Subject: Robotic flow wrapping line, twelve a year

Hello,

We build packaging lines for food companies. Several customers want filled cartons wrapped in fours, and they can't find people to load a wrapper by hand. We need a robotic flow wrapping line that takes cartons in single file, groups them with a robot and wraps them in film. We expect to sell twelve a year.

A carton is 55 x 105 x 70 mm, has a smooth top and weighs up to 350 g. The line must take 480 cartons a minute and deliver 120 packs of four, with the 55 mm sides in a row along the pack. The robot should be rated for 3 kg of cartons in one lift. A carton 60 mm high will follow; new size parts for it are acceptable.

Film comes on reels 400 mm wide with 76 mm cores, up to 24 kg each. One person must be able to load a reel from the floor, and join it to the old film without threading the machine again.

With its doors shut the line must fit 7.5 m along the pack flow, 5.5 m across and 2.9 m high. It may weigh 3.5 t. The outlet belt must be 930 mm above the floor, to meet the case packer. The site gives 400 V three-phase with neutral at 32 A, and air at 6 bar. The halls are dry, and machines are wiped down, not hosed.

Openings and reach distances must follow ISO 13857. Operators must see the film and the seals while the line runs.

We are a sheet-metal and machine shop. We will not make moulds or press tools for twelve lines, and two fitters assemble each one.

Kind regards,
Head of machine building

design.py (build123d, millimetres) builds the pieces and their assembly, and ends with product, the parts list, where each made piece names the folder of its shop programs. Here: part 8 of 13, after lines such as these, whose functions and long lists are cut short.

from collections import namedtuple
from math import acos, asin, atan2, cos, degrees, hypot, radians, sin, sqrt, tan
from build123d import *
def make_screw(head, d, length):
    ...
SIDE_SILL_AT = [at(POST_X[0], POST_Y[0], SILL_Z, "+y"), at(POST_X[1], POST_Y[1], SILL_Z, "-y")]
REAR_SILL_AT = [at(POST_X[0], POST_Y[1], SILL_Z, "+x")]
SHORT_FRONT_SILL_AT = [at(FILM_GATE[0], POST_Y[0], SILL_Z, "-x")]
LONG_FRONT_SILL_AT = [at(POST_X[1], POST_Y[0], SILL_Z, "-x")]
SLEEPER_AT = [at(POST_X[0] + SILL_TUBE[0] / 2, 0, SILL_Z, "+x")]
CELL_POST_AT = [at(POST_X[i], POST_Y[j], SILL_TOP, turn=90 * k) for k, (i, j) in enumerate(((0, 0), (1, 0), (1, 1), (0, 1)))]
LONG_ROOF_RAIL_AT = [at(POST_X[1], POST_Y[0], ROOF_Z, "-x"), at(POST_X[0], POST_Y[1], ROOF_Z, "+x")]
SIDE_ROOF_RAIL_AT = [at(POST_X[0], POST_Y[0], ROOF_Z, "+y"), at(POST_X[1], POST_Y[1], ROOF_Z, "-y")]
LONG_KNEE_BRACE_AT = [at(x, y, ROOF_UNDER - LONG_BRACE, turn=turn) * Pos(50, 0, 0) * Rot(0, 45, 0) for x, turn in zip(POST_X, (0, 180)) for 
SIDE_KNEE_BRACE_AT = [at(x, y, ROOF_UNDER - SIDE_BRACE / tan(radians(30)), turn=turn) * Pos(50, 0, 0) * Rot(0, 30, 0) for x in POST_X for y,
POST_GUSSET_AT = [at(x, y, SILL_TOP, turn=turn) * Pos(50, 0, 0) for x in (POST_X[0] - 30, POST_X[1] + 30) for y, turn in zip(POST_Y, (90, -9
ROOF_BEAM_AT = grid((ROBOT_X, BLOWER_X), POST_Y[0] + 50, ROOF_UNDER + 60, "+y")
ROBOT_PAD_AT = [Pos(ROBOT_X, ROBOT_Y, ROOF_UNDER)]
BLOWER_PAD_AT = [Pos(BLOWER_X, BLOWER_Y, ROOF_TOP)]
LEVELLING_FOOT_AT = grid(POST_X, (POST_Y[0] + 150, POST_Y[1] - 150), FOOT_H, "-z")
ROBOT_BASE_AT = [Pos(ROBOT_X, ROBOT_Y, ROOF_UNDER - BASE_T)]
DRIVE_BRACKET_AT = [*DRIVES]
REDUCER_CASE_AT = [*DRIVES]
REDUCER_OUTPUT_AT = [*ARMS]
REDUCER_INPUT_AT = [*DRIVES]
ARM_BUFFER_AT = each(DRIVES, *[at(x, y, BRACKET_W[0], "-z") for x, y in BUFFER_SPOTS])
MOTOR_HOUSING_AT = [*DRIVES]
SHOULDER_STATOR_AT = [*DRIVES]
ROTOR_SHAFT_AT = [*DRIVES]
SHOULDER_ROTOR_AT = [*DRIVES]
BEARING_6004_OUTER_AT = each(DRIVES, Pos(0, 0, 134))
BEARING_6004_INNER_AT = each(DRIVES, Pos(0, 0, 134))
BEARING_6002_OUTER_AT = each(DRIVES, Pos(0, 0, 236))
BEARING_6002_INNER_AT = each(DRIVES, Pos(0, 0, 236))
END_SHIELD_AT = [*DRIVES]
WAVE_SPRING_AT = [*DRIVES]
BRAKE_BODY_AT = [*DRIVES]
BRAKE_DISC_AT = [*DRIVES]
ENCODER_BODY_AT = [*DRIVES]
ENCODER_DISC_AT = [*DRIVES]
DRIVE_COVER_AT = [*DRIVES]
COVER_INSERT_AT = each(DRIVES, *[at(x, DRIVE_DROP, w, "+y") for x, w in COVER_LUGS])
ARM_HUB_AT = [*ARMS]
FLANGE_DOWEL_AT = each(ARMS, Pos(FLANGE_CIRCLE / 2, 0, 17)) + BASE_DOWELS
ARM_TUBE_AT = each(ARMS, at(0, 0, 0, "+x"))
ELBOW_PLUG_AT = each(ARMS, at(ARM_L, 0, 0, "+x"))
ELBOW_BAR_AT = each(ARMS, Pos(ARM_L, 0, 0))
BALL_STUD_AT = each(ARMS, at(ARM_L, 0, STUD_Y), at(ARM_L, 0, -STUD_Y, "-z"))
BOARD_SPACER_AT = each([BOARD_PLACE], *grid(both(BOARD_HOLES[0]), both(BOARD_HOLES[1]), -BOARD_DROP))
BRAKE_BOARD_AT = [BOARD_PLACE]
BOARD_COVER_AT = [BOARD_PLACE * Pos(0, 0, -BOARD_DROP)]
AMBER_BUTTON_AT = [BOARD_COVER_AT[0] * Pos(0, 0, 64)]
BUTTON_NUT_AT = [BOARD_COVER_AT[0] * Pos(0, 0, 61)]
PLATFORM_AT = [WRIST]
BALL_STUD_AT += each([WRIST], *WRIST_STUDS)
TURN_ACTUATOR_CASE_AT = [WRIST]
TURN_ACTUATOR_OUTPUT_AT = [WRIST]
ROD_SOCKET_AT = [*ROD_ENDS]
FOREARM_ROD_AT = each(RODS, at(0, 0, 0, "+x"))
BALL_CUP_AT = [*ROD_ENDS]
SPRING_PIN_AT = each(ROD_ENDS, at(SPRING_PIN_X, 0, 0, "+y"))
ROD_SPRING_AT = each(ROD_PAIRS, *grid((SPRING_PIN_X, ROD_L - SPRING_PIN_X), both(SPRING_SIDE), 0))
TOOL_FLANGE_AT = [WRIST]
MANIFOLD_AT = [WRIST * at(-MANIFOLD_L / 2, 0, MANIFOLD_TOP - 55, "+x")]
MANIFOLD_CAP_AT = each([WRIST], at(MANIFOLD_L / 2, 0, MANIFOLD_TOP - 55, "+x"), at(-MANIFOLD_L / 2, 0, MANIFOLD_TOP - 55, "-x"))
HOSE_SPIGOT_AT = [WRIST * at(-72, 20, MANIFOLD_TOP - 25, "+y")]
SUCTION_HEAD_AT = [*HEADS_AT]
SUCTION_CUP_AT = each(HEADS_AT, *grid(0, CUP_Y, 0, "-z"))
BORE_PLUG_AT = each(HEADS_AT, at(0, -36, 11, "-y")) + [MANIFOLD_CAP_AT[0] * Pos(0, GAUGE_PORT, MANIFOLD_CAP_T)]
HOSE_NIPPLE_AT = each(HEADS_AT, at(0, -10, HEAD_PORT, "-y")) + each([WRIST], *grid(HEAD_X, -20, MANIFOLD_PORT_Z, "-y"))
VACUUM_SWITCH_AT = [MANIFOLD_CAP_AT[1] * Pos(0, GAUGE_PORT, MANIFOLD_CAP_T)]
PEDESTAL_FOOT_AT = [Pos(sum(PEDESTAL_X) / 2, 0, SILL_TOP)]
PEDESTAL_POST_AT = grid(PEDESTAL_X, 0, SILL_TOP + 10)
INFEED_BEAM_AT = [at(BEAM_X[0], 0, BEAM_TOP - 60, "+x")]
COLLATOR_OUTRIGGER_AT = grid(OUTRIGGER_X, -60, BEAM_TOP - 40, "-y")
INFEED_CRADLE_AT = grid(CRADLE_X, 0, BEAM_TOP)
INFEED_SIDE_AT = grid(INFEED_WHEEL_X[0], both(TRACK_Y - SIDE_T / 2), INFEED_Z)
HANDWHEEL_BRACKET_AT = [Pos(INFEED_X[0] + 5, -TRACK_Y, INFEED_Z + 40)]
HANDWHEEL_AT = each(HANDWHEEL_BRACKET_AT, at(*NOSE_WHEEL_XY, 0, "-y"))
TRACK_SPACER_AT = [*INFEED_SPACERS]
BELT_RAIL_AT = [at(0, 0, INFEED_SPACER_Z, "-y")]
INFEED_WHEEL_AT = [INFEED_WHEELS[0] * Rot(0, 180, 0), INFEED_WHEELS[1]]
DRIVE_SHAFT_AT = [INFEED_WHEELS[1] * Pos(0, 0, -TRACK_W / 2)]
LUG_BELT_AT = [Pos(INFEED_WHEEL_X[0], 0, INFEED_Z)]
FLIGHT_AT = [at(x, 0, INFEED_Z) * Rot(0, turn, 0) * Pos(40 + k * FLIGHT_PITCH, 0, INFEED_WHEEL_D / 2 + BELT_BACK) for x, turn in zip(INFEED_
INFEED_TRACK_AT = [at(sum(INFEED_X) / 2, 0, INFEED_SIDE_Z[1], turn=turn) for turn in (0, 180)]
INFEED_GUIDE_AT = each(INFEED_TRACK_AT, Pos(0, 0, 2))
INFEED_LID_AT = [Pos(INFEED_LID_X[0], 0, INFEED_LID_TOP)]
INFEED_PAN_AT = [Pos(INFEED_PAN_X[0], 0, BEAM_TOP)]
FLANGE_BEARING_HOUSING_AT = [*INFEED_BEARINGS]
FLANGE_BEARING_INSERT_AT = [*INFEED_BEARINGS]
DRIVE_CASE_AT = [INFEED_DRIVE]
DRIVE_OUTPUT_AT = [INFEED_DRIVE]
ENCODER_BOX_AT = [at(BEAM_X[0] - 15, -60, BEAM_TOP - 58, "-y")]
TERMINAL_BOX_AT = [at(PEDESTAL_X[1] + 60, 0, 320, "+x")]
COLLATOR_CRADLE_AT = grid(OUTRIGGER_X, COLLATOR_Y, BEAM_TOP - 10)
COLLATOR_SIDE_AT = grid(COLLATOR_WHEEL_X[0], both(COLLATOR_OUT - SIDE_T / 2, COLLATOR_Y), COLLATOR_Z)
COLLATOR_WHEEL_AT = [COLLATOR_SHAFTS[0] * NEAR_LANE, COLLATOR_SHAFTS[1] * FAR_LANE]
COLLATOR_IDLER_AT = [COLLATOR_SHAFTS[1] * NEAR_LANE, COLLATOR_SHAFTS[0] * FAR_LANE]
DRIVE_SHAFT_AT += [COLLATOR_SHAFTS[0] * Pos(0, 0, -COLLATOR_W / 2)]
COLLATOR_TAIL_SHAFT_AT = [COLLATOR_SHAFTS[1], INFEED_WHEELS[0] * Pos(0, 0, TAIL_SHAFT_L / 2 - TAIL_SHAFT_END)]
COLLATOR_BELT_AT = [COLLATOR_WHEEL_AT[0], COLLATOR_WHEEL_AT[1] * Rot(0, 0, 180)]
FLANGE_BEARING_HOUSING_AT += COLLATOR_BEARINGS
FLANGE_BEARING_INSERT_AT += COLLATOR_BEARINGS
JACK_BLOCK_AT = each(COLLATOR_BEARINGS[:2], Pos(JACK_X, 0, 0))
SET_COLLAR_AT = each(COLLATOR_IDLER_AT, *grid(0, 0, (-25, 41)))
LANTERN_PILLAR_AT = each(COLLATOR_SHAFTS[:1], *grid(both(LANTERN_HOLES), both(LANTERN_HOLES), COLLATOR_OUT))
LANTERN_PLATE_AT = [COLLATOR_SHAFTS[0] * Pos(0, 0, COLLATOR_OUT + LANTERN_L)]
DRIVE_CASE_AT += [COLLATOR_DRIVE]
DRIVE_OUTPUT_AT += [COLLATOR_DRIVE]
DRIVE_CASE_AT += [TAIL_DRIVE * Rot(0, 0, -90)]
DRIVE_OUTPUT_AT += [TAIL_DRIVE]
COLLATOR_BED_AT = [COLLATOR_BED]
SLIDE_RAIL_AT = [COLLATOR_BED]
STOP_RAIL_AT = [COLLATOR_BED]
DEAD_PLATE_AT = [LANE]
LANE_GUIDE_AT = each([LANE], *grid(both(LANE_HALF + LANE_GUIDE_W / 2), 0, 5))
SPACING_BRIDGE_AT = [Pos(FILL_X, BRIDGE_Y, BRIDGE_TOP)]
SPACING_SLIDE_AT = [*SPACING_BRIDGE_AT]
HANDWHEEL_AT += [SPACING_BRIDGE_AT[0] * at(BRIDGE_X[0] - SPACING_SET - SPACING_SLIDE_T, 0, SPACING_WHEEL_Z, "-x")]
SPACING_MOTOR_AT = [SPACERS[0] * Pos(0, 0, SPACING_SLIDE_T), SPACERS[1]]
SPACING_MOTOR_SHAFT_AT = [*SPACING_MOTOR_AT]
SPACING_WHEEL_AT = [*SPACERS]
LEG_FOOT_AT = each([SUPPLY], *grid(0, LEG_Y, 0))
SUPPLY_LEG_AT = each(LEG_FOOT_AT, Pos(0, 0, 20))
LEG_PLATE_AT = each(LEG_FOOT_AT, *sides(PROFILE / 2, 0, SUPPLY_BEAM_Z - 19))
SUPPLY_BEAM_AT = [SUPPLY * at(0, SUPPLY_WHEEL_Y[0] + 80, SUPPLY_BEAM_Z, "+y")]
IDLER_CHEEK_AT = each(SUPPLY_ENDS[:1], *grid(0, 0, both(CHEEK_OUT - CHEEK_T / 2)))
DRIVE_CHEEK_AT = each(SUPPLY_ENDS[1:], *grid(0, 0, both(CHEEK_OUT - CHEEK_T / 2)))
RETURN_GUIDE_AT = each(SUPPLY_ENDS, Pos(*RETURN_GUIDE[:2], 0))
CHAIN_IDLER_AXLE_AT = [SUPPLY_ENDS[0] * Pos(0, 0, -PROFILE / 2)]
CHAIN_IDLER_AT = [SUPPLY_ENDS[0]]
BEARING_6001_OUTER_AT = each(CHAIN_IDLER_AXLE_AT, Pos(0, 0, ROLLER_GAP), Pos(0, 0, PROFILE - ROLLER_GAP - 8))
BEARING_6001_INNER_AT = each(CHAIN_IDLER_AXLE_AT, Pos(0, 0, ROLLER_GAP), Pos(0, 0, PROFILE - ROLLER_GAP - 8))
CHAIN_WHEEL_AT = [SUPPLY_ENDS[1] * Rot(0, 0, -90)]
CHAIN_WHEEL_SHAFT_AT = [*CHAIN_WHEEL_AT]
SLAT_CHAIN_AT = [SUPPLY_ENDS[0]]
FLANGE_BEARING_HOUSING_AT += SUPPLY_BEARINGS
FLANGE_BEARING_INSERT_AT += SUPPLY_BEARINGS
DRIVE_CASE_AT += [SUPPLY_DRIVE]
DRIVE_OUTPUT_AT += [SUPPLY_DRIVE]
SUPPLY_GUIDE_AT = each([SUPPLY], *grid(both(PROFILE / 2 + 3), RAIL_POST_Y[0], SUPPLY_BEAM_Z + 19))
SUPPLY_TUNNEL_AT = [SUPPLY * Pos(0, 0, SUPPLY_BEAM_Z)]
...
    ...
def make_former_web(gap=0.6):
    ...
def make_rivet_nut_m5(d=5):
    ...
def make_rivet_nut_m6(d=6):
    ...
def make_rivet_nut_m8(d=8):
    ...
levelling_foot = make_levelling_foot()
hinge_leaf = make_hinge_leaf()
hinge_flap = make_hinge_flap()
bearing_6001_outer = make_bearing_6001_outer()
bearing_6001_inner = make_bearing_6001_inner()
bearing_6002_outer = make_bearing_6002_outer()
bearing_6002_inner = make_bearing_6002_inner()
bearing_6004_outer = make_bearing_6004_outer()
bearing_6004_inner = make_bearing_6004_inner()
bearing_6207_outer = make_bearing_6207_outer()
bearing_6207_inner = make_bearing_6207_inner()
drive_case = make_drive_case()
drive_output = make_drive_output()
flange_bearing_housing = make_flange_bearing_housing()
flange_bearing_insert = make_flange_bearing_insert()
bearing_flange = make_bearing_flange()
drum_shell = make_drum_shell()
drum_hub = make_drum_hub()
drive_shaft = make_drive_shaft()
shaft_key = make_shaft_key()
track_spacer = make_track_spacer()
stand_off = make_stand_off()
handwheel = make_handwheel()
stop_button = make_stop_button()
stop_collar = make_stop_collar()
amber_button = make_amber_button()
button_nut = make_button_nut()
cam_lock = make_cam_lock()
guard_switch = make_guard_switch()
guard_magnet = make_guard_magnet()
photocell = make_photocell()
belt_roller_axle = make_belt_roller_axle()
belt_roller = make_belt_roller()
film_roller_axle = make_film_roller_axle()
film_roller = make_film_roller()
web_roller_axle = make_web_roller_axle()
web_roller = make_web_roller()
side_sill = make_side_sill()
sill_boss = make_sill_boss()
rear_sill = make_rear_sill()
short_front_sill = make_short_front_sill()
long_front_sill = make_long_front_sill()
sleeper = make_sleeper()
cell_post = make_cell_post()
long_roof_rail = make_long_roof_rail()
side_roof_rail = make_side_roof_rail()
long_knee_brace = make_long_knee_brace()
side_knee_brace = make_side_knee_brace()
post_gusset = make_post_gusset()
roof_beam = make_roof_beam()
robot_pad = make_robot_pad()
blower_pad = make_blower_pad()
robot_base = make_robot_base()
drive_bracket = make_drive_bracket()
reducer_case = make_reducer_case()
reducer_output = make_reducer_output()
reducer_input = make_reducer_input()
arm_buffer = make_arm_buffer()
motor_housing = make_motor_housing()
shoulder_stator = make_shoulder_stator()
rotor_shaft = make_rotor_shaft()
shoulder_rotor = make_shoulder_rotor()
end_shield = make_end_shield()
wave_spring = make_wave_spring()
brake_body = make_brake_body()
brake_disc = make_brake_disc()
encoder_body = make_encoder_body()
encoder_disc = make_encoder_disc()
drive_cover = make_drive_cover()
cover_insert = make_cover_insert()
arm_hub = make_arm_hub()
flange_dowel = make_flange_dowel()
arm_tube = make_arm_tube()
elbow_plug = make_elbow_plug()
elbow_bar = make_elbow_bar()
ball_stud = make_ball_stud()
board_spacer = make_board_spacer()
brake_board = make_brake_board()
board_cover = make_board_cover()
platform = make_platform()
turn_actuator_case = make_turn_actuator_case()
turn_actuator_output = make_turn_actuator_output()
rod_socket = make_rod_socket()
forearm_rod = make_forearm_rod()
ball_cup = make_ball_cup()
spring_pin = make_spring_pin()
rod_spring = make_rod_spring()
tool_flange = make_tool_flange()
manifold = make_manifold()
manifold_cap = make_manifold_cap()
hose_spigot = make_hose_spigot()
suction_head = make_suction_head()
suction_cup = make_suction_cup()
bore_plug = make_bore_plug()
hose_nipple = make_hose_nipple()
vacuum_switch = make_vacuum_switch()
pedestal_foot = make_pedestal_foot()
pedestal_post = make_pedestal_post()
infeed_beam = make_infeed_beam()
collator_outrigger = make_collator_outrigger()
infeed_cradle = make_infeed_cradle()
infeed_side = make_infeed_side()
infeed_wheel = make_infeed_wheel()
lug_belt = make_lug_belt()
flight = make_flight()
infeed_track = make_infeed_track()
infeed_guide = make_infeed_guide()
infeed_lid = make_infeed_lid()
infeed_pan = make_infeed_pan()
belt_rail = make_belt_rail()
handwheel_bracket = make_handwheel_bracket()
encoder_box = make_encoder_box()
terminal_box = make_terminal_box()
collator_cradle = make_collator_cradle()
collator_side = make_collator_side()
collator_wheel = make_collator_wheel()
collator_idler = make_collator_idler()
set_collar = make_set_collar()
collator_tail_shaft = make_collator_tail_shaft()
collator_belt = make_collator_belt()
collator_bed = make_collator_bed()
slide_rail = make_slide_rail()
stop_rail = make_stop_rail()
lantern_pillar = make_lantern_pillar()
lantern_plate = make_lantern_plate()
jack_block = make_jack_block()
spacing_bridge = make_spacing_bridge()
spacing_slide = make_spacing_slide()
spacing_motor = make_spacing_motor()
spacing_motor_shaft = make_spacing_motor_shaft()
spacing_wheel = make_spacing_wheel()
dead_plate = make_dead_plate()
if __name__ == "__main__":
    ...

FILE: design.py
    lane_guide = make_lane_guide()
    leg_foot = make_leg_foot()
    supply_leg = make_supply_leg()
    leg_plate = make_leg_plate()
    supply_beam = make_supply_beam()
    idler_cheek = make_idler_cheek()
    drive_cheek = make_drive_cheek()
    return_guide = make_return_guide()
    chain_idler_axle = make_chain_idler_axle()
    chain_idler = make_chain_idler()
    chain_wheel = make_chain_wheel()
    chain_wheel_shaft = make_chain_wheel_shaft()
    slat_chain = make_slat_chain()
    supply_guide = make_supply_guide()
    supply_tunnel = make_supply_tunnel()
    rod_holder = make_rod_holder()
    sensor_bridge = make_sensor_bridge()
    product_sensor = make_product_sensor()
    side_guard_rail = make_side_guard_rail()
    mullion = make_mullion()
    side_pane = make_side_pane()
    infeed_pane = make_infeed_pane()
    end_pane = make_end_pane()
    long_guard_rail = make_long_guard_rail()
    left_front_pane = make_left_front_pane()
    right_front_pane = make_right_front_pane()
    supply_pane = make_supply_pane()
    low_front_pane = make_low_front_pane()
    left_rear_panel = make_left_rear_panel()
    right_rear_panel = make_right_rear_panel()
    guard_corner = make_guard_corner()
    long_gasket = make_long_gasket()
    short_gasket = make_short_gasket()
    door_hinge_stile = make_door_hinge_stile()
    door_head = make_door_head()
    door_pane = make_door_pane()
    door_lock_stile = make_door_lock_stile()
    base_rail = make_base_rail()
    base_end = make_base_end()
    film_unit_foot = make_film_unit_foot()
    foot_cap = make_foot_cap()
    front_post = make_front_post()
    rear_post = make_rear_post()
    left_main_plate = make_left_main_plate()
    right_main_plate = make_right_main_plate()
    body_rail = make_body_rail()
    front_top_rail = make_front_top_rail()
    end_rail = make_end_rail()
    end_panel = make_end_panel()
    left_skin = make_left_skin()
    right_skin = make_right_skin()
    grommet = make_grommet()
    plinth_cover = make_plinth_cover()
    light_strip = make_light_strip()
    roof_sheet = make_roof_sheet()
    rear_panel = make_rear_panel()
    wall_bar = make_wall_bar()
    cabinet_front_post = make_cabinet_front_post()
    cabinet_side_rail = make_cabinet_side_rail()
    cabinet_front_rail = make_cabinet_front_rail()
    strut_sill = make_strut_sill()
    sealer_bed = make_sealer_bed()
    guide_rail = make_guide_rail()
    guide_block = make_guide_block()
    sealer_drive_case = make_sealer_drive_case()
    sealer_drive_shaft = make_sealer_drive_shaft()
    travel_crank = make_travel_crank()
    rocker = make_rocker()
    carriage_base = make_carriage_base()
    carriage_upright = make_carriage_upright()
    carriage_gusset = make_carriage_gusset()
    bush_block = make_bush_block()
    ball_bush = make_ball_bush()
    yoke = make_yoke()
    jaw_column = make_jaw_column()
    lower_beam = make_lower_beam()
    jaw_table = make_jaw_table()
    upper_beam = make_upper_beam()
    jaw_spring = make_jaw_spring()
    spring_bolt = make_spring_bolt()
    insulating_pad = make_insulating_pad()
    knife_cylinder = make_knife_cylinder()
    knife_piston = make_knife_piston()
    knife = make_knife()
    jaw_half = make_jaw_half()
    cartridge_heater = make_cartridge_heater()
    link = make_link()
    link_bush = make_link_bush()
    link_pin = make_link_pin()
    jaw_pin = make_jaw_pin()
    cabinet_side = make_cabinet_side()
    cabinet_band = make_cabinet_band()
    jaw_shroud = make_jaw_shroud()
    cabinet_door = make_cabinet_door()
    door_latch = make_door_latch()
    latch_barrel = make_latch_barrel()
    latch_keeper = make_latch_keeper()
    deck_side = make_deck_side()
    belt_bed = make_belt_bed()
    deck_belt = make_deck_belt()
    deck_drive_cover = make_deck_drive_cover()
    deck_fascia = make_deck_fascia()
    rear_deck_sheet = make_rear_deck_sheet()
    side_guide = make_side_guide()
    head_carrier = make_head_carrier()
    head_plate = make_head_plate()
    spindle_slide = make_spindle_slide()
    nip_cylinder = make_nip_cylinder()
    nip_piston = make_nip_piston()
    fin_spindle = make_fin_spindle()
    fin_drive_spindle = make_fin_drive_spindle()
    fin_heater = make_fin_heater()
    fin_wheel = make_fin_wheel()
    fin_gear = make_fin_gear()
    gear_bridge = make_gear_bridge()
    fin_drive_case = make_fin_drive_case()
    fin_drive_output = make_fin_drive_output()
    head_cover = make_head_cover()
    head_cheek = make_head_cheek()
    gap_indicator = make_gap_indicator()
    head_lever = make_head_lever()
    heater_box = make_heater_box()
    regulator_knob = make_regulator_knob()
    height_dial = make_height_dial()
    height_jack = make_height_jack()
    former_rear_cheek = make_former_rear_cheek()
    former_front_cheek = make_former_front_cheek()
    former_belly = make_former_belly()
    former_table = make_former_table()
    forming_box = make_forming_box()
    former_cheek = make_former_cheek()
    folding_plate = make_folding_plate()
    front_folding_plate = make_front_folding_plate()
    hinge_ledge = make_hinge_ledge()
    jaw_hood_hoop = make_jaw_hood_hoop()
    fin_hood_hoop = make_fin_hood_hoop()
    jaw_hood_rail = make_jaw_hood_rail()
    fin_hood_rail = make_fin_hood_rail()
    jaw_hood_frame = make_jaw_hood_frame()
    fin_hood_frame = make_fin_hood_frame()
    hood_handle = make_hood_handle()
    jaw_hood_pane = make_jaw_hood_pane()
    fin_hood_pane = make_fin_hood_pane()
    jaw_hood_window = make_jaw_hood_window()
    fin_hood_window = make_fin_hood_window()
    spring_peg = make_spring_peg()
    spring_bracket = make_spring_bracket()
    gas_spring = make_gas_spring()
    hood_filler = make_hood_filler()
    machine_lamp = make_machine_lamp()
    discharge_side = make_discharge_side()
    worm_motor_case = make_worm_motor_case()
    worm_motor_output = make_worm_motor_output()
    discharge_belt = make_discharge_belt()
    drum_guard = make_drum_guard()
    strut_lug = make_strut_lug()
    strut = make_strut()
    strut_fork = make_strut_fork()
    perforated_cover = make_perforated_cover()
    cover_handle = make_cover_handle()
    tunnel = make_tunnel()
    tunnel_strap = make_tunnel_strap()
    nozzle_rail = make_nozzle_rail()
    button_box = make_button_box()
    film_unit_floor = make_film_unit_floor()
    film_unit_side = make_film_unit_side()
    pull_shaft = make_pull_shaft()
    pull_roller = make_pull_roller()
    nip_block = make_nip_block()
    nip_axle = make_nip_axle()
    bearing_cap = make_bearing_cap()
    nip_switch = make_nip_switch()
    film_guard = make_film_guard()
    film_lid = make_film_lid()
    near_runner = make_near_runner()
    far_runner = make_far_runner()
    runner_cap = make_runner_cap()
    runner_tie = make_runner_tie()
    cell_tie = make_cell_tie()
    tie_flange = make_tie_flange()
    unwinder_post = make_unwinder_post()
    unwinder_gusset = make_unwinder_gusset()
    unwinder_plate = make_unwinder_plate()
    reel_housing = make_reel_housing()
    reel_spindle = make_reel_spindle()
    reel_mandrel = make_reel_mandrel()
    mandrel_ledge = make_mandrel_ledge()
    white_reel = make_white_reel()
    clear_reel = make_clear_reel()
    web_tie_bar = make_web_tie_bar()
    splice_bar = make_splice_bar()
    splice_cylinder = make_splice_cylinder()
    splice_piston = make_splice_piston()
    press_bar = make_press_bar()
    press_pad = make_press_pad()
    cutter_rail = make_cutter_rail()
    cutter_slide = make_cutter_slide()
    dancer_shaft = make_dancer_shaft()
    dancer_arm = make_dancer_arm()
    spring_post = make_spring_post()
    dancer_spring = make_dancer_spring()
    splicer_plate = make_splicer_plate()
    wing_plate = make_wing_plate()
    diagram_plate = make_diagram_plate()
    lever_valve = make_lever_valve()
    reel_sensor = make_reel_sensor()
    tape_link = make_tape_link()
    tape_rod = make_tape_rod()
    film_clip = make_film_clip()
    unwinder_cover = make_unwinder_cover()
    unwinder_stop_base = make_unwinder_stop_base()
    white_web = make_white_web()
    outlet_post = make_outlet_post()
    mast_foot = make_mast_foot()
    mast = make_mast()
    mast_head = make_mast_head()
    swivel_base = make_swivel_base()
    swivel_elbow = make_swivel_elbow()
    swing_beam = make_swing_beam()
    arm_elbow = make_arm_elbow()
    drop_tube = make_drop_tube()
    coupling_head = make_coupling_head()
    coupling_flange = make_coupling_flange()
    panel_cap = make_panel_cap()
    panel_side = make_panel_side()
    panel_front = make_panel_front()
    touch_panel = make_touch_panel()
    touch_screen = make_touch_screen()
    green_button = make_green_button()
    selector_switch = make_selector_switch()
    panel_back = make_panel_back()
    blower = make_blower()
    camera = make_camera()
    switch_cabinet_back = make_switch_cabinet_back()
    switch_cabinet_side = make_switch_cabinet_side()
    cable_entry = make_cable_entry()
    mounting_plate = make_mounting_plate()
    servo_drive = make_servo_drive()
    motion_controller = make_motion_controller()
    safety_controller = make_safety_controller()
    power_supply = make_power_supply()
    contactor = make_contactor()
    heater_relays = make_heater_relays()
    main_switch = make_main_switch()
    isolator_handle = make_isolator_handle()
    valve_terminal = make_valve_terminal()
    filter_fan = make_filter_fan()
    signal_tower = make_signal_tower()
    tower_lens = make_tower_lens()
    switch_cabinet_door = make_switch_cabinet_door()
    turning_cradle = make_turning_cradle()
    former_web = make_former_web()
    rivet_nut_m5 = make_rivet_nut_m5()
    rivet_nut_m6 = make_rivet_nut_m6()
    rivet_nut_m8 = make_rivet_nut_m8()
    button_screw_m4x10 = make_screw("button", 4, 10)
    button_screw_m5x16 = make_screw("button", 5, 16)
    button_screw_m6x16 = make_screw("button", 6, 16)
    button_screw_m6x25 = make_screw("button", 6, 25)
    button_screw_m8x20 = make_screw("button", 8, 20)
    cap_screw_m3x8 = make_screw("cap", 3, 8)
    cap_screw_m4x25 = make_screw("cap", 4, 25)
    cap_screw_m5x30 = make_screw("cap", 5, 30)
    cap_screw_m6x20 = make_screw("cap", 6, 20)
    cap_screw_m6x80 = make_screw("cap", 6, 80)
    cap_screw_m8x45 = make_screw("cap", 8, 45)
    cap_screw_m10x35 = make_screw("cap", 10, 35)
    set_screw_m6x8 = make_screw("set", 6, 8)

    assembly = Compound(children=[
        *[place * levelling_foot for place in LEVELLING_FOOT_AT],  # Levelling foot
        *[place * hinge_leaf for place in HINGE_LEAF_AT],  # Hinge leaf
        *[place * hinge_flap for place in HINGE_FLAP_AT],  # Hinge flap
        *[place * bearing_6001_outer for place in BEARING_6001_OUTER_AT],  # Bearing 6001 outer
        *[place * bearing_6001_inner for place in BEARING_6001_INNER_AT],  # Bearing 6001 inner
        *[place * bearing_6002_outer for place in BEARING_6002_OUTER_AT],  # Bearing 6002 outer
        *[place * bearing_6002_inner for place in BEARING_6002_INNER_AT],  # Bearing 6002 inner
        *[place * bearing_6004_outer for place in BEARING_6004_OUTER_AT],  # Bearing 6004 outer
        *[place * bearing_6004_inner for place in BEARING_6004_INNER_AT],  # Bearing 6004 inner
        *[place * bearing_6207_outer for place in BEARING_6207_OUTER_AT],  # Bearing 6207 outer
        *[place * bearing_6207_inner for place in BEARING_6207_INNER_AT],  # Bearing 6207 inner
        *[place * drive_case for place in DRIVE_CASE_AT],  # Drive case
        *[place * drive_output for place in DRIVE_OUTPUT_AT],  # Drive output
        *[place * flange_bearing_housing for place in FLANGE_BEARING_HOUSING_AT],  # Flange bearing housing
        *[place * flange_bearing_insert for place in FLANGE_BEARING_INSERT_AT],  # Flange bearing insert
        *[place * bearing_flange for place in BEARING_FLANGE_AT],  # Bearing flange
        *[place * drum_shell for place in DRUM_SHELL_AT],  # Drum shell
        *[place * drum_hub for place in DRUM_HUB_AT],  # Drum hub
        *[place * drive_shaft for place in DRIVE_SHAFT_AT],  # Drive shaft

        *[place * shaft_key for place in SHAFT_KEY_AT],  # Shaft key
        *[place * track_spacer for place in TRACK_SPACER_AT],  # Track spacer
        *[place * stand_off for place in STAND_OFF_AT],  # Stand-off
        *[place * handwheel for place in HANDWHEEL_AT],  # Handwheel
        *[place * stop_button for place in STOP_BUTTON_AT],  # Stop button
        *[place * stop_collar for place in STOP_COLLAR_AT],  # Stop collar
        *[place * amber_button for place in AMBER_BUTTON_AT],  # Amber button
        *[place * button_nut for place in BUTTON_NUT_AT],  # Button nut
        *[place * cam_lock for place in CAM_LOCK_AT],  # Cam lock
        *[place * guard_switch for place in GUARD_SWITCH_AT],  # Guard switch
        *[place * guard_magnet for place in GUARD_MAGNET_AT],  # Guard magnet
        *[place * photocell for place in PHOTOCELL_AT],  # Photocell
        *[place * belt_roller_axle for place in BELT_ROLLER_AXLE_AT],  # Belt roller axle
        *[place * belt_roller for place in BELT_ROLLER_AT],  # Belt roller
        *[place * film_roller_axle for place in FILM_ROLLER_AXLE_AT],  # Film roller axle
        *[place * film_roller for place in FILM_ROLLER_AT],  # Film roller
        *[place * web_roller_axle for place in WEB_ROLLER_AXLE_AT],  # Web roller axle
        *[place * web_roller for place in WEB_ROLLER_AT],  # Web roller
        *[place * side_sill for place in SIDE_SILL_AT],  # Side sill
        *[place * sill_boss for place in SILL_BOSS_AT],  # Sill boss
        *[place * rear_sill for place in REAR_SILL_AT],  # Rear sill
        *[place * short_front_sill for place in SHORT_FRONT_SILL_AT],  # Short front sill
        *[place * long_front_sill for place in LONG_FRONT_SILL_AT],  # Long front sill
        *[place * sleeper for place in SLEEPER_AT],  # Sleeper
        *[place * cell_post for place in CELL_POST_AT],  # Cell post
        *[place * long_roof_rail for place in LONG_ROOF_RAIL_AT],  # Long roof rail
        *[place * side_roof_rail for place in SIDE_ROOF_RAIL_AT],  # Side roof rail
        *[place * long_knee_brace for place in LONG_KNEE_BRACE_AT],  # Long knee brace
        *[place * side_knee_brace for place in SIDE_KNEE_BRACE_AT],  # Side knee brace
        *[place * post_gusset for place in POST_GUSSET_AT],  # Post gusset
        *[place * roof_beam for place in ROOF_BEAM_AT],  # Roof beam
        *[place * robot_pad for place in ROBOT_PAD_AT],  # Robot pad
        *[place * blower_pad for place in BLOWER_PAD_AT],  # Blower pad
        *[place * robot_base for place in ROBOT_BASE_AT],  # Robot base
        *[place * drive_bracket for place in DRIVE_BRACKET_AT],  # Drive bracket
        *[place * reducer_case for place in REDUCER_CASE_AT],  # Reducer case
        *[place * reducer_output for place in REDUCER_OUTPUT_AT],  # Reducer output
        *[place * reducer_input for place in REDUCER_INPUT_AT],  # Reducer input
        *[place * arm_buffer for place in ARM_BUFFER_AT],  # Arm buffer
        *[place * motor_housing for place in MOTOR_HOUSING_AT],  # Motor housing
        *[place * shoulder_stator for place in SHOULDER_STATOR_AT],  # Shoulder stator
        *[place * rotor_shaft for place in ROTOR_SHAFT_AT],  # Rotor shaft
        *[place * shoulder_rotor for place in SHOULDER_ROTOR_AT],  # Shoulder rotor
        *[place * end_shield for place in END_SHIELD_AT],  # End shield
        *[place * wave_spring for place in WAVE_SPRING_AT],  # Wave spring
        *[place * brake_body for place in BRAKE_BODY_AT],  # Brake body
        *[place * brake_disc for place in BRAKE_DISC_AT],  # Brake disc
        *[place * encoder_body for place in ENCODER_BODY_AT],  # Encoder body
        *[place * encoder_disc for place in ENCODER_DISC_AT],  # Encoder disc
        *[place * drive_cover for place in DRIVE_COVER_AT],  # Drive cover
        *[place * cover_insert for place in COVER_INSERT_AT],  # Cover insert
        *[place * arm_hub for place in ARM_HUB_AT],  # Arm hub
        *[place * flange_dowel for place in FLANGE_DOWEL_AT],  # Flange dowel
        *[place * arm_tube for place in ARM_TUBE_AT],  # Arm tube
        *[place * elbow_plug for place in ELBOW_PLUG_AT],  # Elbow plug
        *[place * elbow_bar for place in ELBOW_BAR_AT],  # Elbow bar
        *[place * ball_stud for place in BALL_STUD_AT],  # Ball stud
        *[place * board_spacer for place in BOARD_SPACER_AT],  # Board spacer
        *[place * brake_board for place in BRAKE_BOARD_AT],  # Brake board
        *[place * board_cover for place in BOARD_COVER_AT],  # Board cover
        *[place * platform for place in PLATFORM_AT],  # Platform
        *[place * turn_actuator_case for place in TURN_ACTUATOR_CASE_AT],  # Turn actuator case
        *[place * turn_actuator_output for place in TURN_ACTUATOR_OUTPUT_AT],  # Turn actuator output
        *[place * rod_socket for place in ROD_SOCKET_AT],  # Rod socket
        *[place * forearm_rod for place in FOREARM_ROD_AT],  # Forearm rod
        *[place * ball_cup for place in BALL_CUP_AT],  # Ball cup
        *[place * spring_pin for place in SPRING_PIN_AT],  # Spring pin
        *[place * rod_spring for place in ROD_SPRING_AT],  # Rod spring
        *[place * tool_flange for place in TOOL_FLANGE_AT],  # Tool flange
        *[place * manifold for place in MANIFOLD_AT],  # Manifold
        *[place * manifold_cap for place in MANIFOLD_CAP_AT],  # Manifold cap
        *[place * hose_spigot for place in HOSE_SPIGOT_AT],  # Hose spigot
        *[place * suction_head for place in SUCTION_HEAD_AT],  # Suction head
        *[place * suction_cup for place in SUCTION_CUP_AT],  # Suction cup
        *[place * bore_plug for place in BORE_PLUG_AT],  # Bore plug
        *[place * hose_nipple for place in HOSE_NIPPLE_AT],  # Hose nipple
        *[place * vacuum_switch for place in VACUUM_SWITCH_AT],  # Vacuum switch
        *[place * pedestal_foot for place in PEDESTAL_FOOT_AT],  # Pedestal foot
        *[place * pedestal_post for place in PEDESTAL_POST_AT],  # Pedestal post
        *[place * infeed_beam for place in INFEED_BEAM_AT],  # Infeed beam
        *[place * collator_outrigger for place in COLLATOR_OUTRIGGER_AT],  # Collator outrigger
        *[place * infeed_cradle for place in INFEED_CRADLE_AT],  # Infeed cradle
        *[place * infeed_side for place in INFEED_SIDE_AT],  # Infeed side
        *[place * infeed_wheel for place in INFEED_WHEEL_AT],  # Infeed wheel
        *[place * lug_belt for place in LUG_BELT_AT],  # Lug belt
        *[place * flight for place in FLIGHT_AT],  # Flight
        *[place * infeed_track for place in INFEED_TRACK_AT],  # Infeed track
        *[place * infeed_guide for place in INFEED_GUIDE_AT],  # Infeed guide
        *[place * infeed_lid for place in INFEED_LID_AT],  # Infeed lid
        *[place * infeed_pan for place in INFEED_PAN_AT],  # Infeed pan
        *[place * belt_rail for place in BELT_RAIL_AT],  # Belt rail
        *[place * handwheel_bracket for place in HANDWHEEL_BRACKET_AT],  # Handwheel bracket
        *[place * encoder_box for place in ENCODER_BOX_AT],  # Encoder box
        *[place * terminal_box for place in TERMINAL_BOX_AT],  # Terminal box
        *[place * collator_cradle for place in COLLATOR_CRADLE_AT],  # Collator cradle
        *[place * collator_side for place in COLLATOR_SIDE_AT],  # Collator side
        *[place * collator_wheel for place in COLLATOR_WHEEL_AT],  # Collator wheel
        *[place * collator_idler for place in COLLATOR_IDLER_AT],  # Collator idler
        *[place * set_collar for place in SET_COLLAR_AT],  # Set collar
        *[place * collator_tail_shaft for place in COLLATOR_TAIL_SHAFT_AT],  # Collator tail shaft
        *[place * collator_belt for place in COLLATOR_BELT_AT],  # Collator belt
        *[place * collator_bed for place in COLLATOR_BED_AT],  # Collator bed
        *[place * slide_rail for place in SLIDE_RAIL_AT],  # Slide rail
        *[place * stop_rail for place in STOP_RAIL_AT],  # Stop rail
        *[place * lantern_pillar for place in LANTERN_PILLAR_AT],  # Lantern pillar
        *[place * lantern_plate for place in LANTERN_PLATE_AT],  # Lantern plate
        *[place * jack_block for place in JACK_BLOCK_AT],  # Jack block
        *[place * spacing_bridge for place in SPACING_BRIDGE_AT],  # Spacing bridge
        *[place * spacing_slide for place in SPACING_SLIDE_AT],  # Spacing slide
        *[place * spacing_motor for place in SPACING_MOTOR_AT],  # Spacing motor
        *[place * spacing_motor_shaft for place in SPACING_MOTOR_SHAFT_AT],  # Spacing motor shaft
        *[place * spacing_wheel for place in SPACING_WHEEL_AT],  # Spacing wheel
        *[place * dead_plate for place in DEAD_PLATE_AT],  # Dead plate
        *[place * lane_guide for place in LANE_GUIDE_AT],  # Lane guide
        *[place * leg_foot for place in LEG_FOOT_AT],  # Leg foot
        *[place * supply_leg for place in SUPPLY_LEG_AT],  # Supply leg
        *[place * leg_plate for place in LEG_PLATE_AT],  # Leg plate
        *[place * supply_beam for place in SUPPLY_BEAM_AT],  # Supply beam
        *[place * idler_cheek for place in IDLER_CHEEK_AT],  # Idler cheek
        *[place * drive_cheek for place in DRIVE_CHEEK_AT],  # Drive cheek
        *[place * return_guide for place in RETURN_GUIDE_AT],  # Return guide
        *[place * chain_idler_axle for place in CHAIN_IDLER_AXLE_AT],  # Chain idler axle
        *[place * chain_idler for place in CHAIN_IDLER_AT],  # Chain idler
        *[place * chain_wheel for place in CHAIN_WHEEL_AT],  # Chain wheel
        *[place * chain_wheel_shaft for place in CHAIN_WHEEL_SHAFT_AT],  # Chain wheel shaft
        *[place * slat_chain for place in SLAT_CHAIN_AT],  # Slat chain
        *[place * supply_guide for place in SUPPLY_GUIDE_AT],  # Supply guide
        *[place * supply_tunnel for place in SUPPLY_TUNNEL_AT],  # Supply tunnel
        *[place * rod_holder for place in ROD_HOLDER_AT],  # Rod holder
        *[place * sensor_bridge for place in SENSOR_BRIDGE_AT],  # Sensor bridge
        *[place * product_sensor for place in PRODUCT_SENSOR_AT],  # Product sensor
        *[place * side_guard_rail for place in SIDE_GUARD_RAIL_AT],  # Side guard rail
        *[place * mullion for place in MULLION_AT],  # Mullion
        *[place * side_pane for place in SIDE_PANE_AT],  # Side pane
        *[place * infeed_pane for place in INFEED_PANE_AT],  # Infeed pane
        *[place * end_pane for place in END_PANE_AT],  # End pane
        *[place * long_guard_rail for place in LONG_GUARD_RAIL_AT],  # Long guard rail
        *[place * left_front_pane for place in LEFT_FRONT_PANE_AT],  # Left front pane
        *[place * right_front_pane for place in RIGHT_FRONT_PANE_AT],  # Right front pane
        *[place * supply_pane for place in SUPPLY_PANE_AT],  # Supply pane
        *[place * low_front_pane for place in LOW_FRONT_PANE_AT],  # Low front pane
        *[place * left_rear_panel for place in LEFT_REAR_PANEL_AT],  # Left rear panel
        *[place * right_rear_panel for place in RIGHT_REAR_PANEL_AT],  # Right rear panel
        *[place * guard_corner for place in GUARD_CORNER_AT],  # Guard corner
        *[place * long_gasket for place in LONG_GASKET_AT],  # Long gasket
        *[place * short_gasket for place in SHORT_GASKET_AT],  # Short gasket
        *[place * door_hinge_stile for place in DOOR_HINGE_STILE_AT],  # Door hinge stile
        *[place * door_head for place in DOOR_HEAD_AT],  # Door head
        *[place * door_pane for place in DOOR_PANE_AT],  # Door pane
        *[place * door_lock_stile for place in DOOR_LOCK_STILE_AT],  # Door lock stile
        *[place * base_rail for place in BASE_RAIL_AT],  # Base rail
        *[place * base_end for place in BASE_END_AT],  # Base end
        *[place * film_unit_foot for place in FILM_UNIT_FOOT_AT],  # Film unit foot
        *[place * foot_cap for place in FOOT_CAP_AT],  # Foot cap
        *[place * front_post for place in FRONT_POST_AT],  # Front post
        *[place * rear_post for place in REAR_POST_AT],  # Rear post
        *[place * left_main_plate for place in LEFT_MAIN_PLATE_AT],  # Left main plate
        *[place * right_main_plate for place in RIGHT_MAIN_PLATE_AT],  # Right main plate
        *[place * body_rail for place in BODY_RAIL_AT],  # Body rail
        *[place * front_top_rail for place in FRONT_TOP_RAIL_AT],  # Front top rail
        *[place * end_rail for place in END_RAIL_AT],  # End rail
        *[place * end_panel for place in END_PANEL_AT],  # End panel
        *[place * left_skin for place in LEFT_SKIN_AT],  # Left skin
        *[place * right_skin for place in RIGHT_SKIN_AT],  # Right skin
        *[place * grommet for place in GROMMET_AT],  # Grommet
        *[place * plinth_cover for place in PLINTH_COVER_AT],  # Plinth cover
        *[place * light_strip for place in LIGHT_STRIP_AT],  # Light strip

        *[place * roof_sheet for place in ROOF_SHEET_AT],  # Roof sheet
        *[place * rear_panel for place in REAR_PANEL_AT],  # Rear panel
        *[place * wall_bar for place in WALL_BAR_AT],  # Wall bar
        *[place * cabinet_front_post for place in CABINET_FRONT_POST_AT],  # Cabinet front post
        *[place * cabinet_side_rail for place in CABINET_SIDE_RAIL_AT],  # Cabinet side rail
        *[place * cabinet_front_rail for place in CABINET_FRONT_RAIL_AT],  # Cabinet front rail
        *[place * strut_sill for place in STRUT_SILL_AT],  # Strut sill
        *[place * sealer_bed for place in SEALER_BED_AT],  # Sealer bed
        *[place * guide_rail for place in GUIDE_RAIL_AT],  # Guide rail
        *[place * guide_block for place in GUIDE_BLOCK_AT],  # Guide block
        *[place * sealer_drive_case for place in SEALER_DRIVE_CASE_AT],  # Sealer drive case
        *[place * sealer_drive_shaft for place in SEALER_DRIVE_SHAFT_AT],  # Sealer drive shaft
        *[place * travel_crank for place in TRAVEL_CRANK_AT],  # Travel crank
        *[place * rocker for place in ROCKER_AT],  # Rocker
        *[place * carriage_base for place in CARRIAGE_BASE_AT],  # Carriage base
        *[place * carriage_upright for place in CARRIAGE_UPRIGHT_AT],  # Carriage upright
        *[place * carriage_gusset for place in CARRIAGE_GUSSET_AT],  # Carriage gusset
        *[place * bush_block for place in BUSH_BLOCK_AT],  # Bush block
        *[place * ball_bush for place in BALL_BUSH_AT],  # Ball bush
        *[place * yoke for place in YOKE_AT],  # Yoke
        *[place * jaw_column for place in JAW_COLUMN_AT],  # Jaw column
        *[place * lower_beam for place in LOWER_BEAM_AT],  # Lower beam
        *[place * jaw_table for place in JAW_TABLE_AT],  # Jaw table
        *[place * upper_beam for place in UPPER_BEAM_AT],  # Upper beam
        *[place * jaw_spring for place in JAW_SPRING_AT],  # Jaw spring
        *[place * spring_bolt for place in SPRING_BOLT_AT],  # Spring bolt
        *[place * insulating_pad for place in INSULATING_PAD_AT],  # Insulating pad
        *[place * knife_cylinder for place in KNIFE_CYLINDER_AT],  # Knife cylinder
        *[place * knife_piston for place in KNIFE_PISTON_AT],  # Knife piston
        *[place * knife for place in KNIFE_AT],  # Knife
        *[place * jaw_half for place in JAW_HALF_AT],  # Jaw half
        *[place * cartridge_heater for place in CARTRIDGE_HEATER_AT],  # Cartridge heater
        *[place * link for place in LINK_AT],  # Link
        *[place * link_bush for place in LINK_BUSH_AT],  # Link bush
        *[place * link_pin for place in LINK_PIN_AT],  # Link pin
        *[place * jaw_pin for place in JAW_PIN_AT],  # Jaw pin
        *[place * cabinet_side for place in CABINET_SIDE_AT],  # Cabinet side
        *[place * cabinet_band for place in CABINET_BAND_AT],  # Cabinet band
        *[place * jaw_shroud for place in JAW_SHROUD_AT],  # Jaw shroud
        *[place * cabinet_door for place in CABINET_DOOR_AT],  # Cabinet door
        *[place * door_latch for place in DOOR_LATCH_AT],  # Door latch
        *[place * latch_barrel for place in LATCH_BARREL_AT],  # Latch barrel
        *[place * latch_keeper for place in LATCH_KEEPER_AT],  # Latch keeper
        *[place * deck_side for place in DECK_SIDE_AT],  # Deck side
        *[place * belt_bed for place in BELT_BED_AT],  # Belt bed
        *[place * deck_belt for place in DECK_BELT_AT],  # Deck belt
        *[place * deck_drive_cover for place in DECK_DRIVE_COVER_AT],  # Deck drive cover
        *[place * deck_fascia for place in DECK_FASCIA_AT],  # Deck fascia
        *[place * rear_deck_sheet for place in REAR_DECK_SHEET_AT],  # Rear deck sheet
        *[place * side_guide for place in SIDE_GUIDE_AT],  # Side guide
        *[place * head_carrier for place in HEAD_CARRIER_AT],  # Head carrier
        *[place * head_plate for place in HEAD_PLATE_AT],  # Head plate
        *[place * spindle_slide for place in SPINDLE_SLIDE_AT],  # Spindle slide
        *[place * nip_cylinder for place in NIP_CYLINDER_AT],  # Nip cylinder
        *[place * nip_piston for place in NIP_PISTON_AT],  # Nip piston
        *[place * fin_spindle for place in FIN_SPINDLE_AT],  # Fin spindle
        *[place * fin_drive_spindle for place in FIN_DRIVE_SPINDLE_AT],  # Fin drive spindle
        *[place * fin_heater for place in FIN_HEATER_AT],  # Fin heater
        *[place * fin_wheel for place in FIN_WHEEL_AT],  # Fin wheel
        *[place * fin_gear for place in FIN_GEAR_AT],  # Fin gear
        *[place * gear_bridge for place in GEAR_BRIDGE_AT],  # Gear bridge
        *[place * fin_drive_case for place in FIN_DRIVE_CASE_AT],  # Fin drive case
        *[place * fin_drive_output for place in FIN_DRIVE_OUTPUT_AT],  # Fin drive output
        *[place * head_cover for place in HEAD_COVER_AT],  # Head cover
        *[place * head_cheek for place in HEAD_CHEEK_AT],  # Head cheek
        *[place * gap_indicator for place in GAP_INDICATOR_AT],  # Gap indicator
        *[place * head_lever for place in HEAD_LEVER_AT],  # Head lever
        *[place * heater_box for place in HEATER_BOX_AT],  # Heater box
        *[place * regulator_knob for place in REGULATOR_KNOB_AT],  # Regulator knob
        *[place * height_dial for place in HEIGHT_DIAL_AT],  # Height dial
        *[place * height_jack for place in HEIGHT_JACK_AT],  # Height jack
        *[place * former_rear_cheek for place in FORMER_REAR_CHEEK_AT],  # Former rear cheek
        *[place * former_front_cheek for place in FORMER_FRONT_CHEEK_AT],  # Former front cheek
        *[place * former_belly for place in FORMER_BELLY_AT],  # Former belly
        *[place * former_table for place in FORMER_TABLE_AT],  # Former table
        *[place * forming_box for place in FORMING_BOX_AT],  # Forming box
        *[place * former_cheek for place in FORMER_CHEEK_AT],  # Former cheek
        *[place * folding_plate for place in FOLDING_PLATE_AT],  # Folding plate
        *[place * front_folding_plate for place in FRONT_FOLDING_PLATE_AT],  # Front folding plate
        *[place * hinge_ledge for place in HINGE_LEDGE_AT],  # Hinge ledge
        *[place * jaw_hood_hoop for place in JAW_HOOD_HOOP_AT],  # Jaw hood hoop
        *[place * fin_hood_hoop for place in FIN_HOOD_HOOP_AT],  # Fin hood hoop
        *[place * jaw_hood_rail for place in JAW_HOOD_RAIL_AT],  # Jaw hood rail
        *[place * fin_hood_rail for place in FIN_HOOD_RAIL_AT],  # Fin hood rail
        *[place * jaw_hood_frame for place in JAW_HOOD_FRAME_AT],  # Jaw hood frame
        *[place * fin_hood_frame for place in FIN_HOOD_FRAME_AT],  # Fin hood frame
        *[place * hood_handle for place in HOOD_HANDLE_AT],  # Hood handle
        *[place * jaw_hood_pane for place in JAW_HOOD_PANE_AT],  # Jaw hood pane
        *[place * fin_hood_pane for place in FIN_HOOD_PANE_AT],  # Fin hood pane
        *[place * jaw_hood_window for place in JAW_HOOD_WINDOW_AT],  # Jaw hood window
        *[place * fin_hood_window for place in FIN_HOOD_WINDOW_AT],  # Fin hood window
        *[place * spring_peg for place in SPRING_PEG_AT],  # Spring peg
        *[place * spring_bracket for place in SPRING_BRACKET_AT],  # Spring bracket
        *[place * gas_spring for place in GAS_SPRING_AT],  # Gas spring
        *[place * hood_filler for place in HOOD_FILLER_AT],  # Hood filler
        *[place * machine_lamp for place in MACHINE_LAMP_AT],  # Machine lamp
        *[place * discharge_side for place in DISCHARGE_SIDE_AT],  # Discharge side
        *[place * worm_motor_case for place in WORM_MOTOR_CASE_AT],  # Worm motor case
        *[place * worm_motor_output for place in WORM_MOTOR_OUTPUT_AT],  # Worm motor output
        *[place * discharge_belt for place in DISCHARGE_BELT_AT],  # Discharge belt
        *[place * drum_guard for place in DRUM_GUARD_AT],  # Drum guard
        *[place * strut_lug for place in STRUT_LUG_AT],  # Strut lug
        *[place * strut for place in STRUT_AT],  # Strut
        *[place * strut_fork for place in STRUT_FORK_AT],  # Strut fork
        *[place * perforated_cover for place in PERFORATED_COVER_AT],  # Perforated cover
        *[place * cover_handle for place in COVER_HANDLE_AT],  # Cover handle
        *[place * tunnel for place in TUNNEL_AT],  # Tunnel
        *[place * tunnel_strap for place in TUNNEL_STRAP_AT],  # Tunnel strap
        *[place * nozzle_rail for place in NOZZLE_RAIL_AT],  # Nozzle rail
        *[place * button_box for place in BUTTON_BOX_AT],  # Button box
        *[place * film_unit_floor for place in FILM_UNIT_FLOOR_AT],  # Film unit floor
        *[place * film_unit_side for place in FILM_UNIT_SIDE_AT],  # Film unit side
        *[place * pull_shaft for place in PULL_SHAFT_AT],  # Pull shaft
        *[place * pull_roller for place in PULL_ROLLER_AT],  # Pull roller
        *[place * nip_block for place in NIP_BLOCK_AT],  # Nip block
        *[place * nip_axle for place in NIP_AXLE_AT],  # Nip axle
        *[place * bearing_cap for place in BEARING_CAP_AT],  # Bearing cap
        *[place * nip_switch for place in NIP_SWITCH_AT],  # Nip switch
        *[place * film_guard for place in FILM_GUARD_AT],  # Film guard
        *[place * film_lid for place in FILM_LID_AT],  # Film lid
        *[place * near_runner for place in NEAR_RUNNER_AT],  # Near runner
        *[place * far_runner for place in FAR_RUNNER_AT],  # Far runner
        *[place * runner_cap for place in RUNNER_CAP_AT],  # Runner cap
        *[place * runner_tie for place in RUNNER_TIE_AT],  # Runner tie
        *[place * cell_tie for place in CELL_TIE_AT],  # Cell tie
        *[place * tie_flange for place in TIE_FLANGE_AT],  # Tie flange
        *[place * unwinder_post for place in UNWINDER_POST_AT],  # Unwinder post
        *[place * unwinder_gusset for place in UNWINDER_GUSSET_AT],  # Unwinder gusset
        *[place * unwinder_plate for place in UNWINDER_PLATE_AT],  # Unwinder plate
        *[place * reel_housing for place in REEL_HOUSING_AT],  # Reel housing
        *[place * reel_spindle for place in REEL_SPINDLE_AT],  # Reel spindle
        *[place * reel_mandrel for place in REEL_MANDREL_AT],  # Reel mandrel
        *[place * mandrel_ledge for place in MANDREL_LEDGE_AT],  # Mandrel ledge
        *[place * white_reel for place in WHITE_REEL_AT],  # White reel
        *[place * clear_reel for place in CLEAR_REEL_AT],  # Clear reel
        *[place * web_tie_bar for place in WEB_TIE_BAR_AT],  # Web tie bar
        *[place * splice_bar for place in SPLICE_BAR_AT],  # Splice bar
        *[place * splice_cylinder for place in SPLICE_CYLINDER_AT],  # Splice cylinder
        *[place * splice_piston for place in SPLICE_PISTON_AT],  # Splice piston
        *[place * press_bar for place in PRESS_BAR_AT],  # Press bar
        *[place * press_pad for place in PRESS_PAD_AT],  # Press pad
        *[place * cutter_rail for place in CUTTER_RAIL_AT],  # Cutter rail
        *[place * cutter_slide for place in CUTTER_SLIDE_AT],  # Cutter slide
        *[place * dancer_shaft for place in DANCER_SHAFT_AT],  # Dancer shaft
        *[place * dancer_arm for place in DANCER_ARM_AT],  # Dancer arm
        *[place * spring_post for place in SPRING_POST_AT],  # Spring post
        *[place * dancer_spring for place in DANCER_SPRING_AT],  # Dancer spring
        *[place * splicer_plate for place in SPLICER_PLATE_AT],  # Splicer plate
        *[place * wing_plate for place in WING_PLATE_AT],  # Wing plate
        *[place * diagram_plate for place in DIAGRAM_PLATE_AT],  # Diagram plate
        *[place * lever_valve for place in LEVER_VALVE_AT],  # Lever valve
        *[place * reel_sensor for place in REEL_SENSOR_AT],  # Reel sensor
        *[place * tape_link for place in TAPE_LINK_AT],  # Tape link
        *[place * tape_rod for place in TAPE_ROD_AT],  # Tape rod
        *[place * film_clip for place in FILM_CLIP_AT],  # Film clip
        *[place * unwinder_cover for place in UNWINDER_COVER_AT],  # Unwinder cover
        *[place * unwinder_stop_base for place in UNWINDER_STOP_BASE_AT],  # Unwinder stop base
        *[place * white_web for place in WHITE_WEB_AT],  # White web
        *[place * outlet_post for place in OUTLET_POST_AT],  # Outlet post
        *[place * mast_foot for place in MAST_FOOT_AT],  # Mast foot
        *[place * mast for place in MAST_AT],  # Mast
        *[place * mast_head for place in MAST_HEAD_AT],  # Mast head
        *[place * swivel_base for place in SWIVEL_BASE_AT],  # Swivel base
        *[place * swivel_elbow for place in SWIVEL_ELBOW_AT],  # Swivel elbow
        *[place * swing_beam for place in SWING_BEAM_AT],  # Swing beam
        *[place * arm_elbow for place in ARM_ELBOW_AT],  # Arm elbow
        *[place * drop_tube for place in DROP_TUBE_AT],  # Drop tube
        *[place * coupling_head for place in COUPLING_HEAD_AT],  # Coupling head
        *[place * coupling_flange for place in COUPLING_FLANGE_AT],  # Coupling flange
        *[place * panel_cap for place in PANEL_CAP_AT],  # Panel cap
        *[place * panel_side for place in PANEL_SIDE_AT],  # Panel side
        *[place * panel_front for place in PANEL_FRONT_AT],  # Panel front
        *[place * touch_panel for place in TOUCH_PANEL_AT],  # Touch panel
        *[place * touch_screen for place in TOUCH_SCREEN_AT],  # Touch screen
        *[place * green_button for place in GREEN_BUTTON_AT],  # Green button
        *[place * selector_switch for place in SELECTOR_SWITCH_AT],  # Selector switch
        *[place * panel_back for place in PANEL_BACK_AT],  # Panel back
        *[place * blower for place in BLOWER_AT],  # Blower
        *[place * camera for place in CAMERA_AT],  # Camera
        *[place * switch_cabinet_back for place in SWITCH_CABINET_BACK_AT],  # Switch cabinet back
        *[place * switch_cabinet_side for place in SWITCH_CABINET_SIDE_AT],  # Switch cabinet side
        *[place * cable_entry for place in CABLE_ENTRY_AT],  # Cable entry
        *[place * mounting_plate for place in MOUNTING_PLATE_AT],  # Mounting plate
        *[place * servo_drive for place in SERVO_DRIVE_AT],  # Servo drive
        *[place * motion_controller for place in MOTION_CONTROLLER_AT],  # Motion controller

        *[place * safety_controller for place in SAFETY_CONTROLLER_AT],  # Safety controller
        *[place * power_supply for place in POWER_SUPPLY_AT],  # Power supply
        *[place * contactor for place in CONTACTOR_AT],  # Contactor
        *[place * heater_relays for place in HEATER_RELAYS_AT],  # Heater relays
        *[place * main_switch for place in MAIN_SWITCH_AT],  # Main switch
        *[place * isolator_handle for place in ISOLATOR_HANDLE_AT],  # Isolator handle
        *[place * valve_terminal for place in VALVE_TERMINAL_AT],  # Valve terminal
        *[place * filter_fan for place in FILTER_FAN_AT],  # Filter fan
        *[place * signal_tower for place in SIGNAL_TOWER_AT],  # Signal tower
        *[place * tower_lens for place in TOWER_LENS_AT],  # Tower lens
        *[place * switch_cabinet_door for place in SWITCH_CABINET_DOOR_AT],  # Switch cabinet door
        *[place * turning_cradle for place in TURNING_CRADLE_AT],  # Turning cradle
        *[place * former_web for place in FORMER_WEB_AT],  # Former web
        *[place * rivet_nut_m5 for place in RIVET_NUT_M5_AT],  # Rivet nut M5
        *[place * rivet_nut_m6 for place in RIVET_NUT_M6_AT],  # Rivet nut M6
        *[place * rivet_nut_m8 for place in RIVET_NUT_M8_AT],  # Rivet nut M8
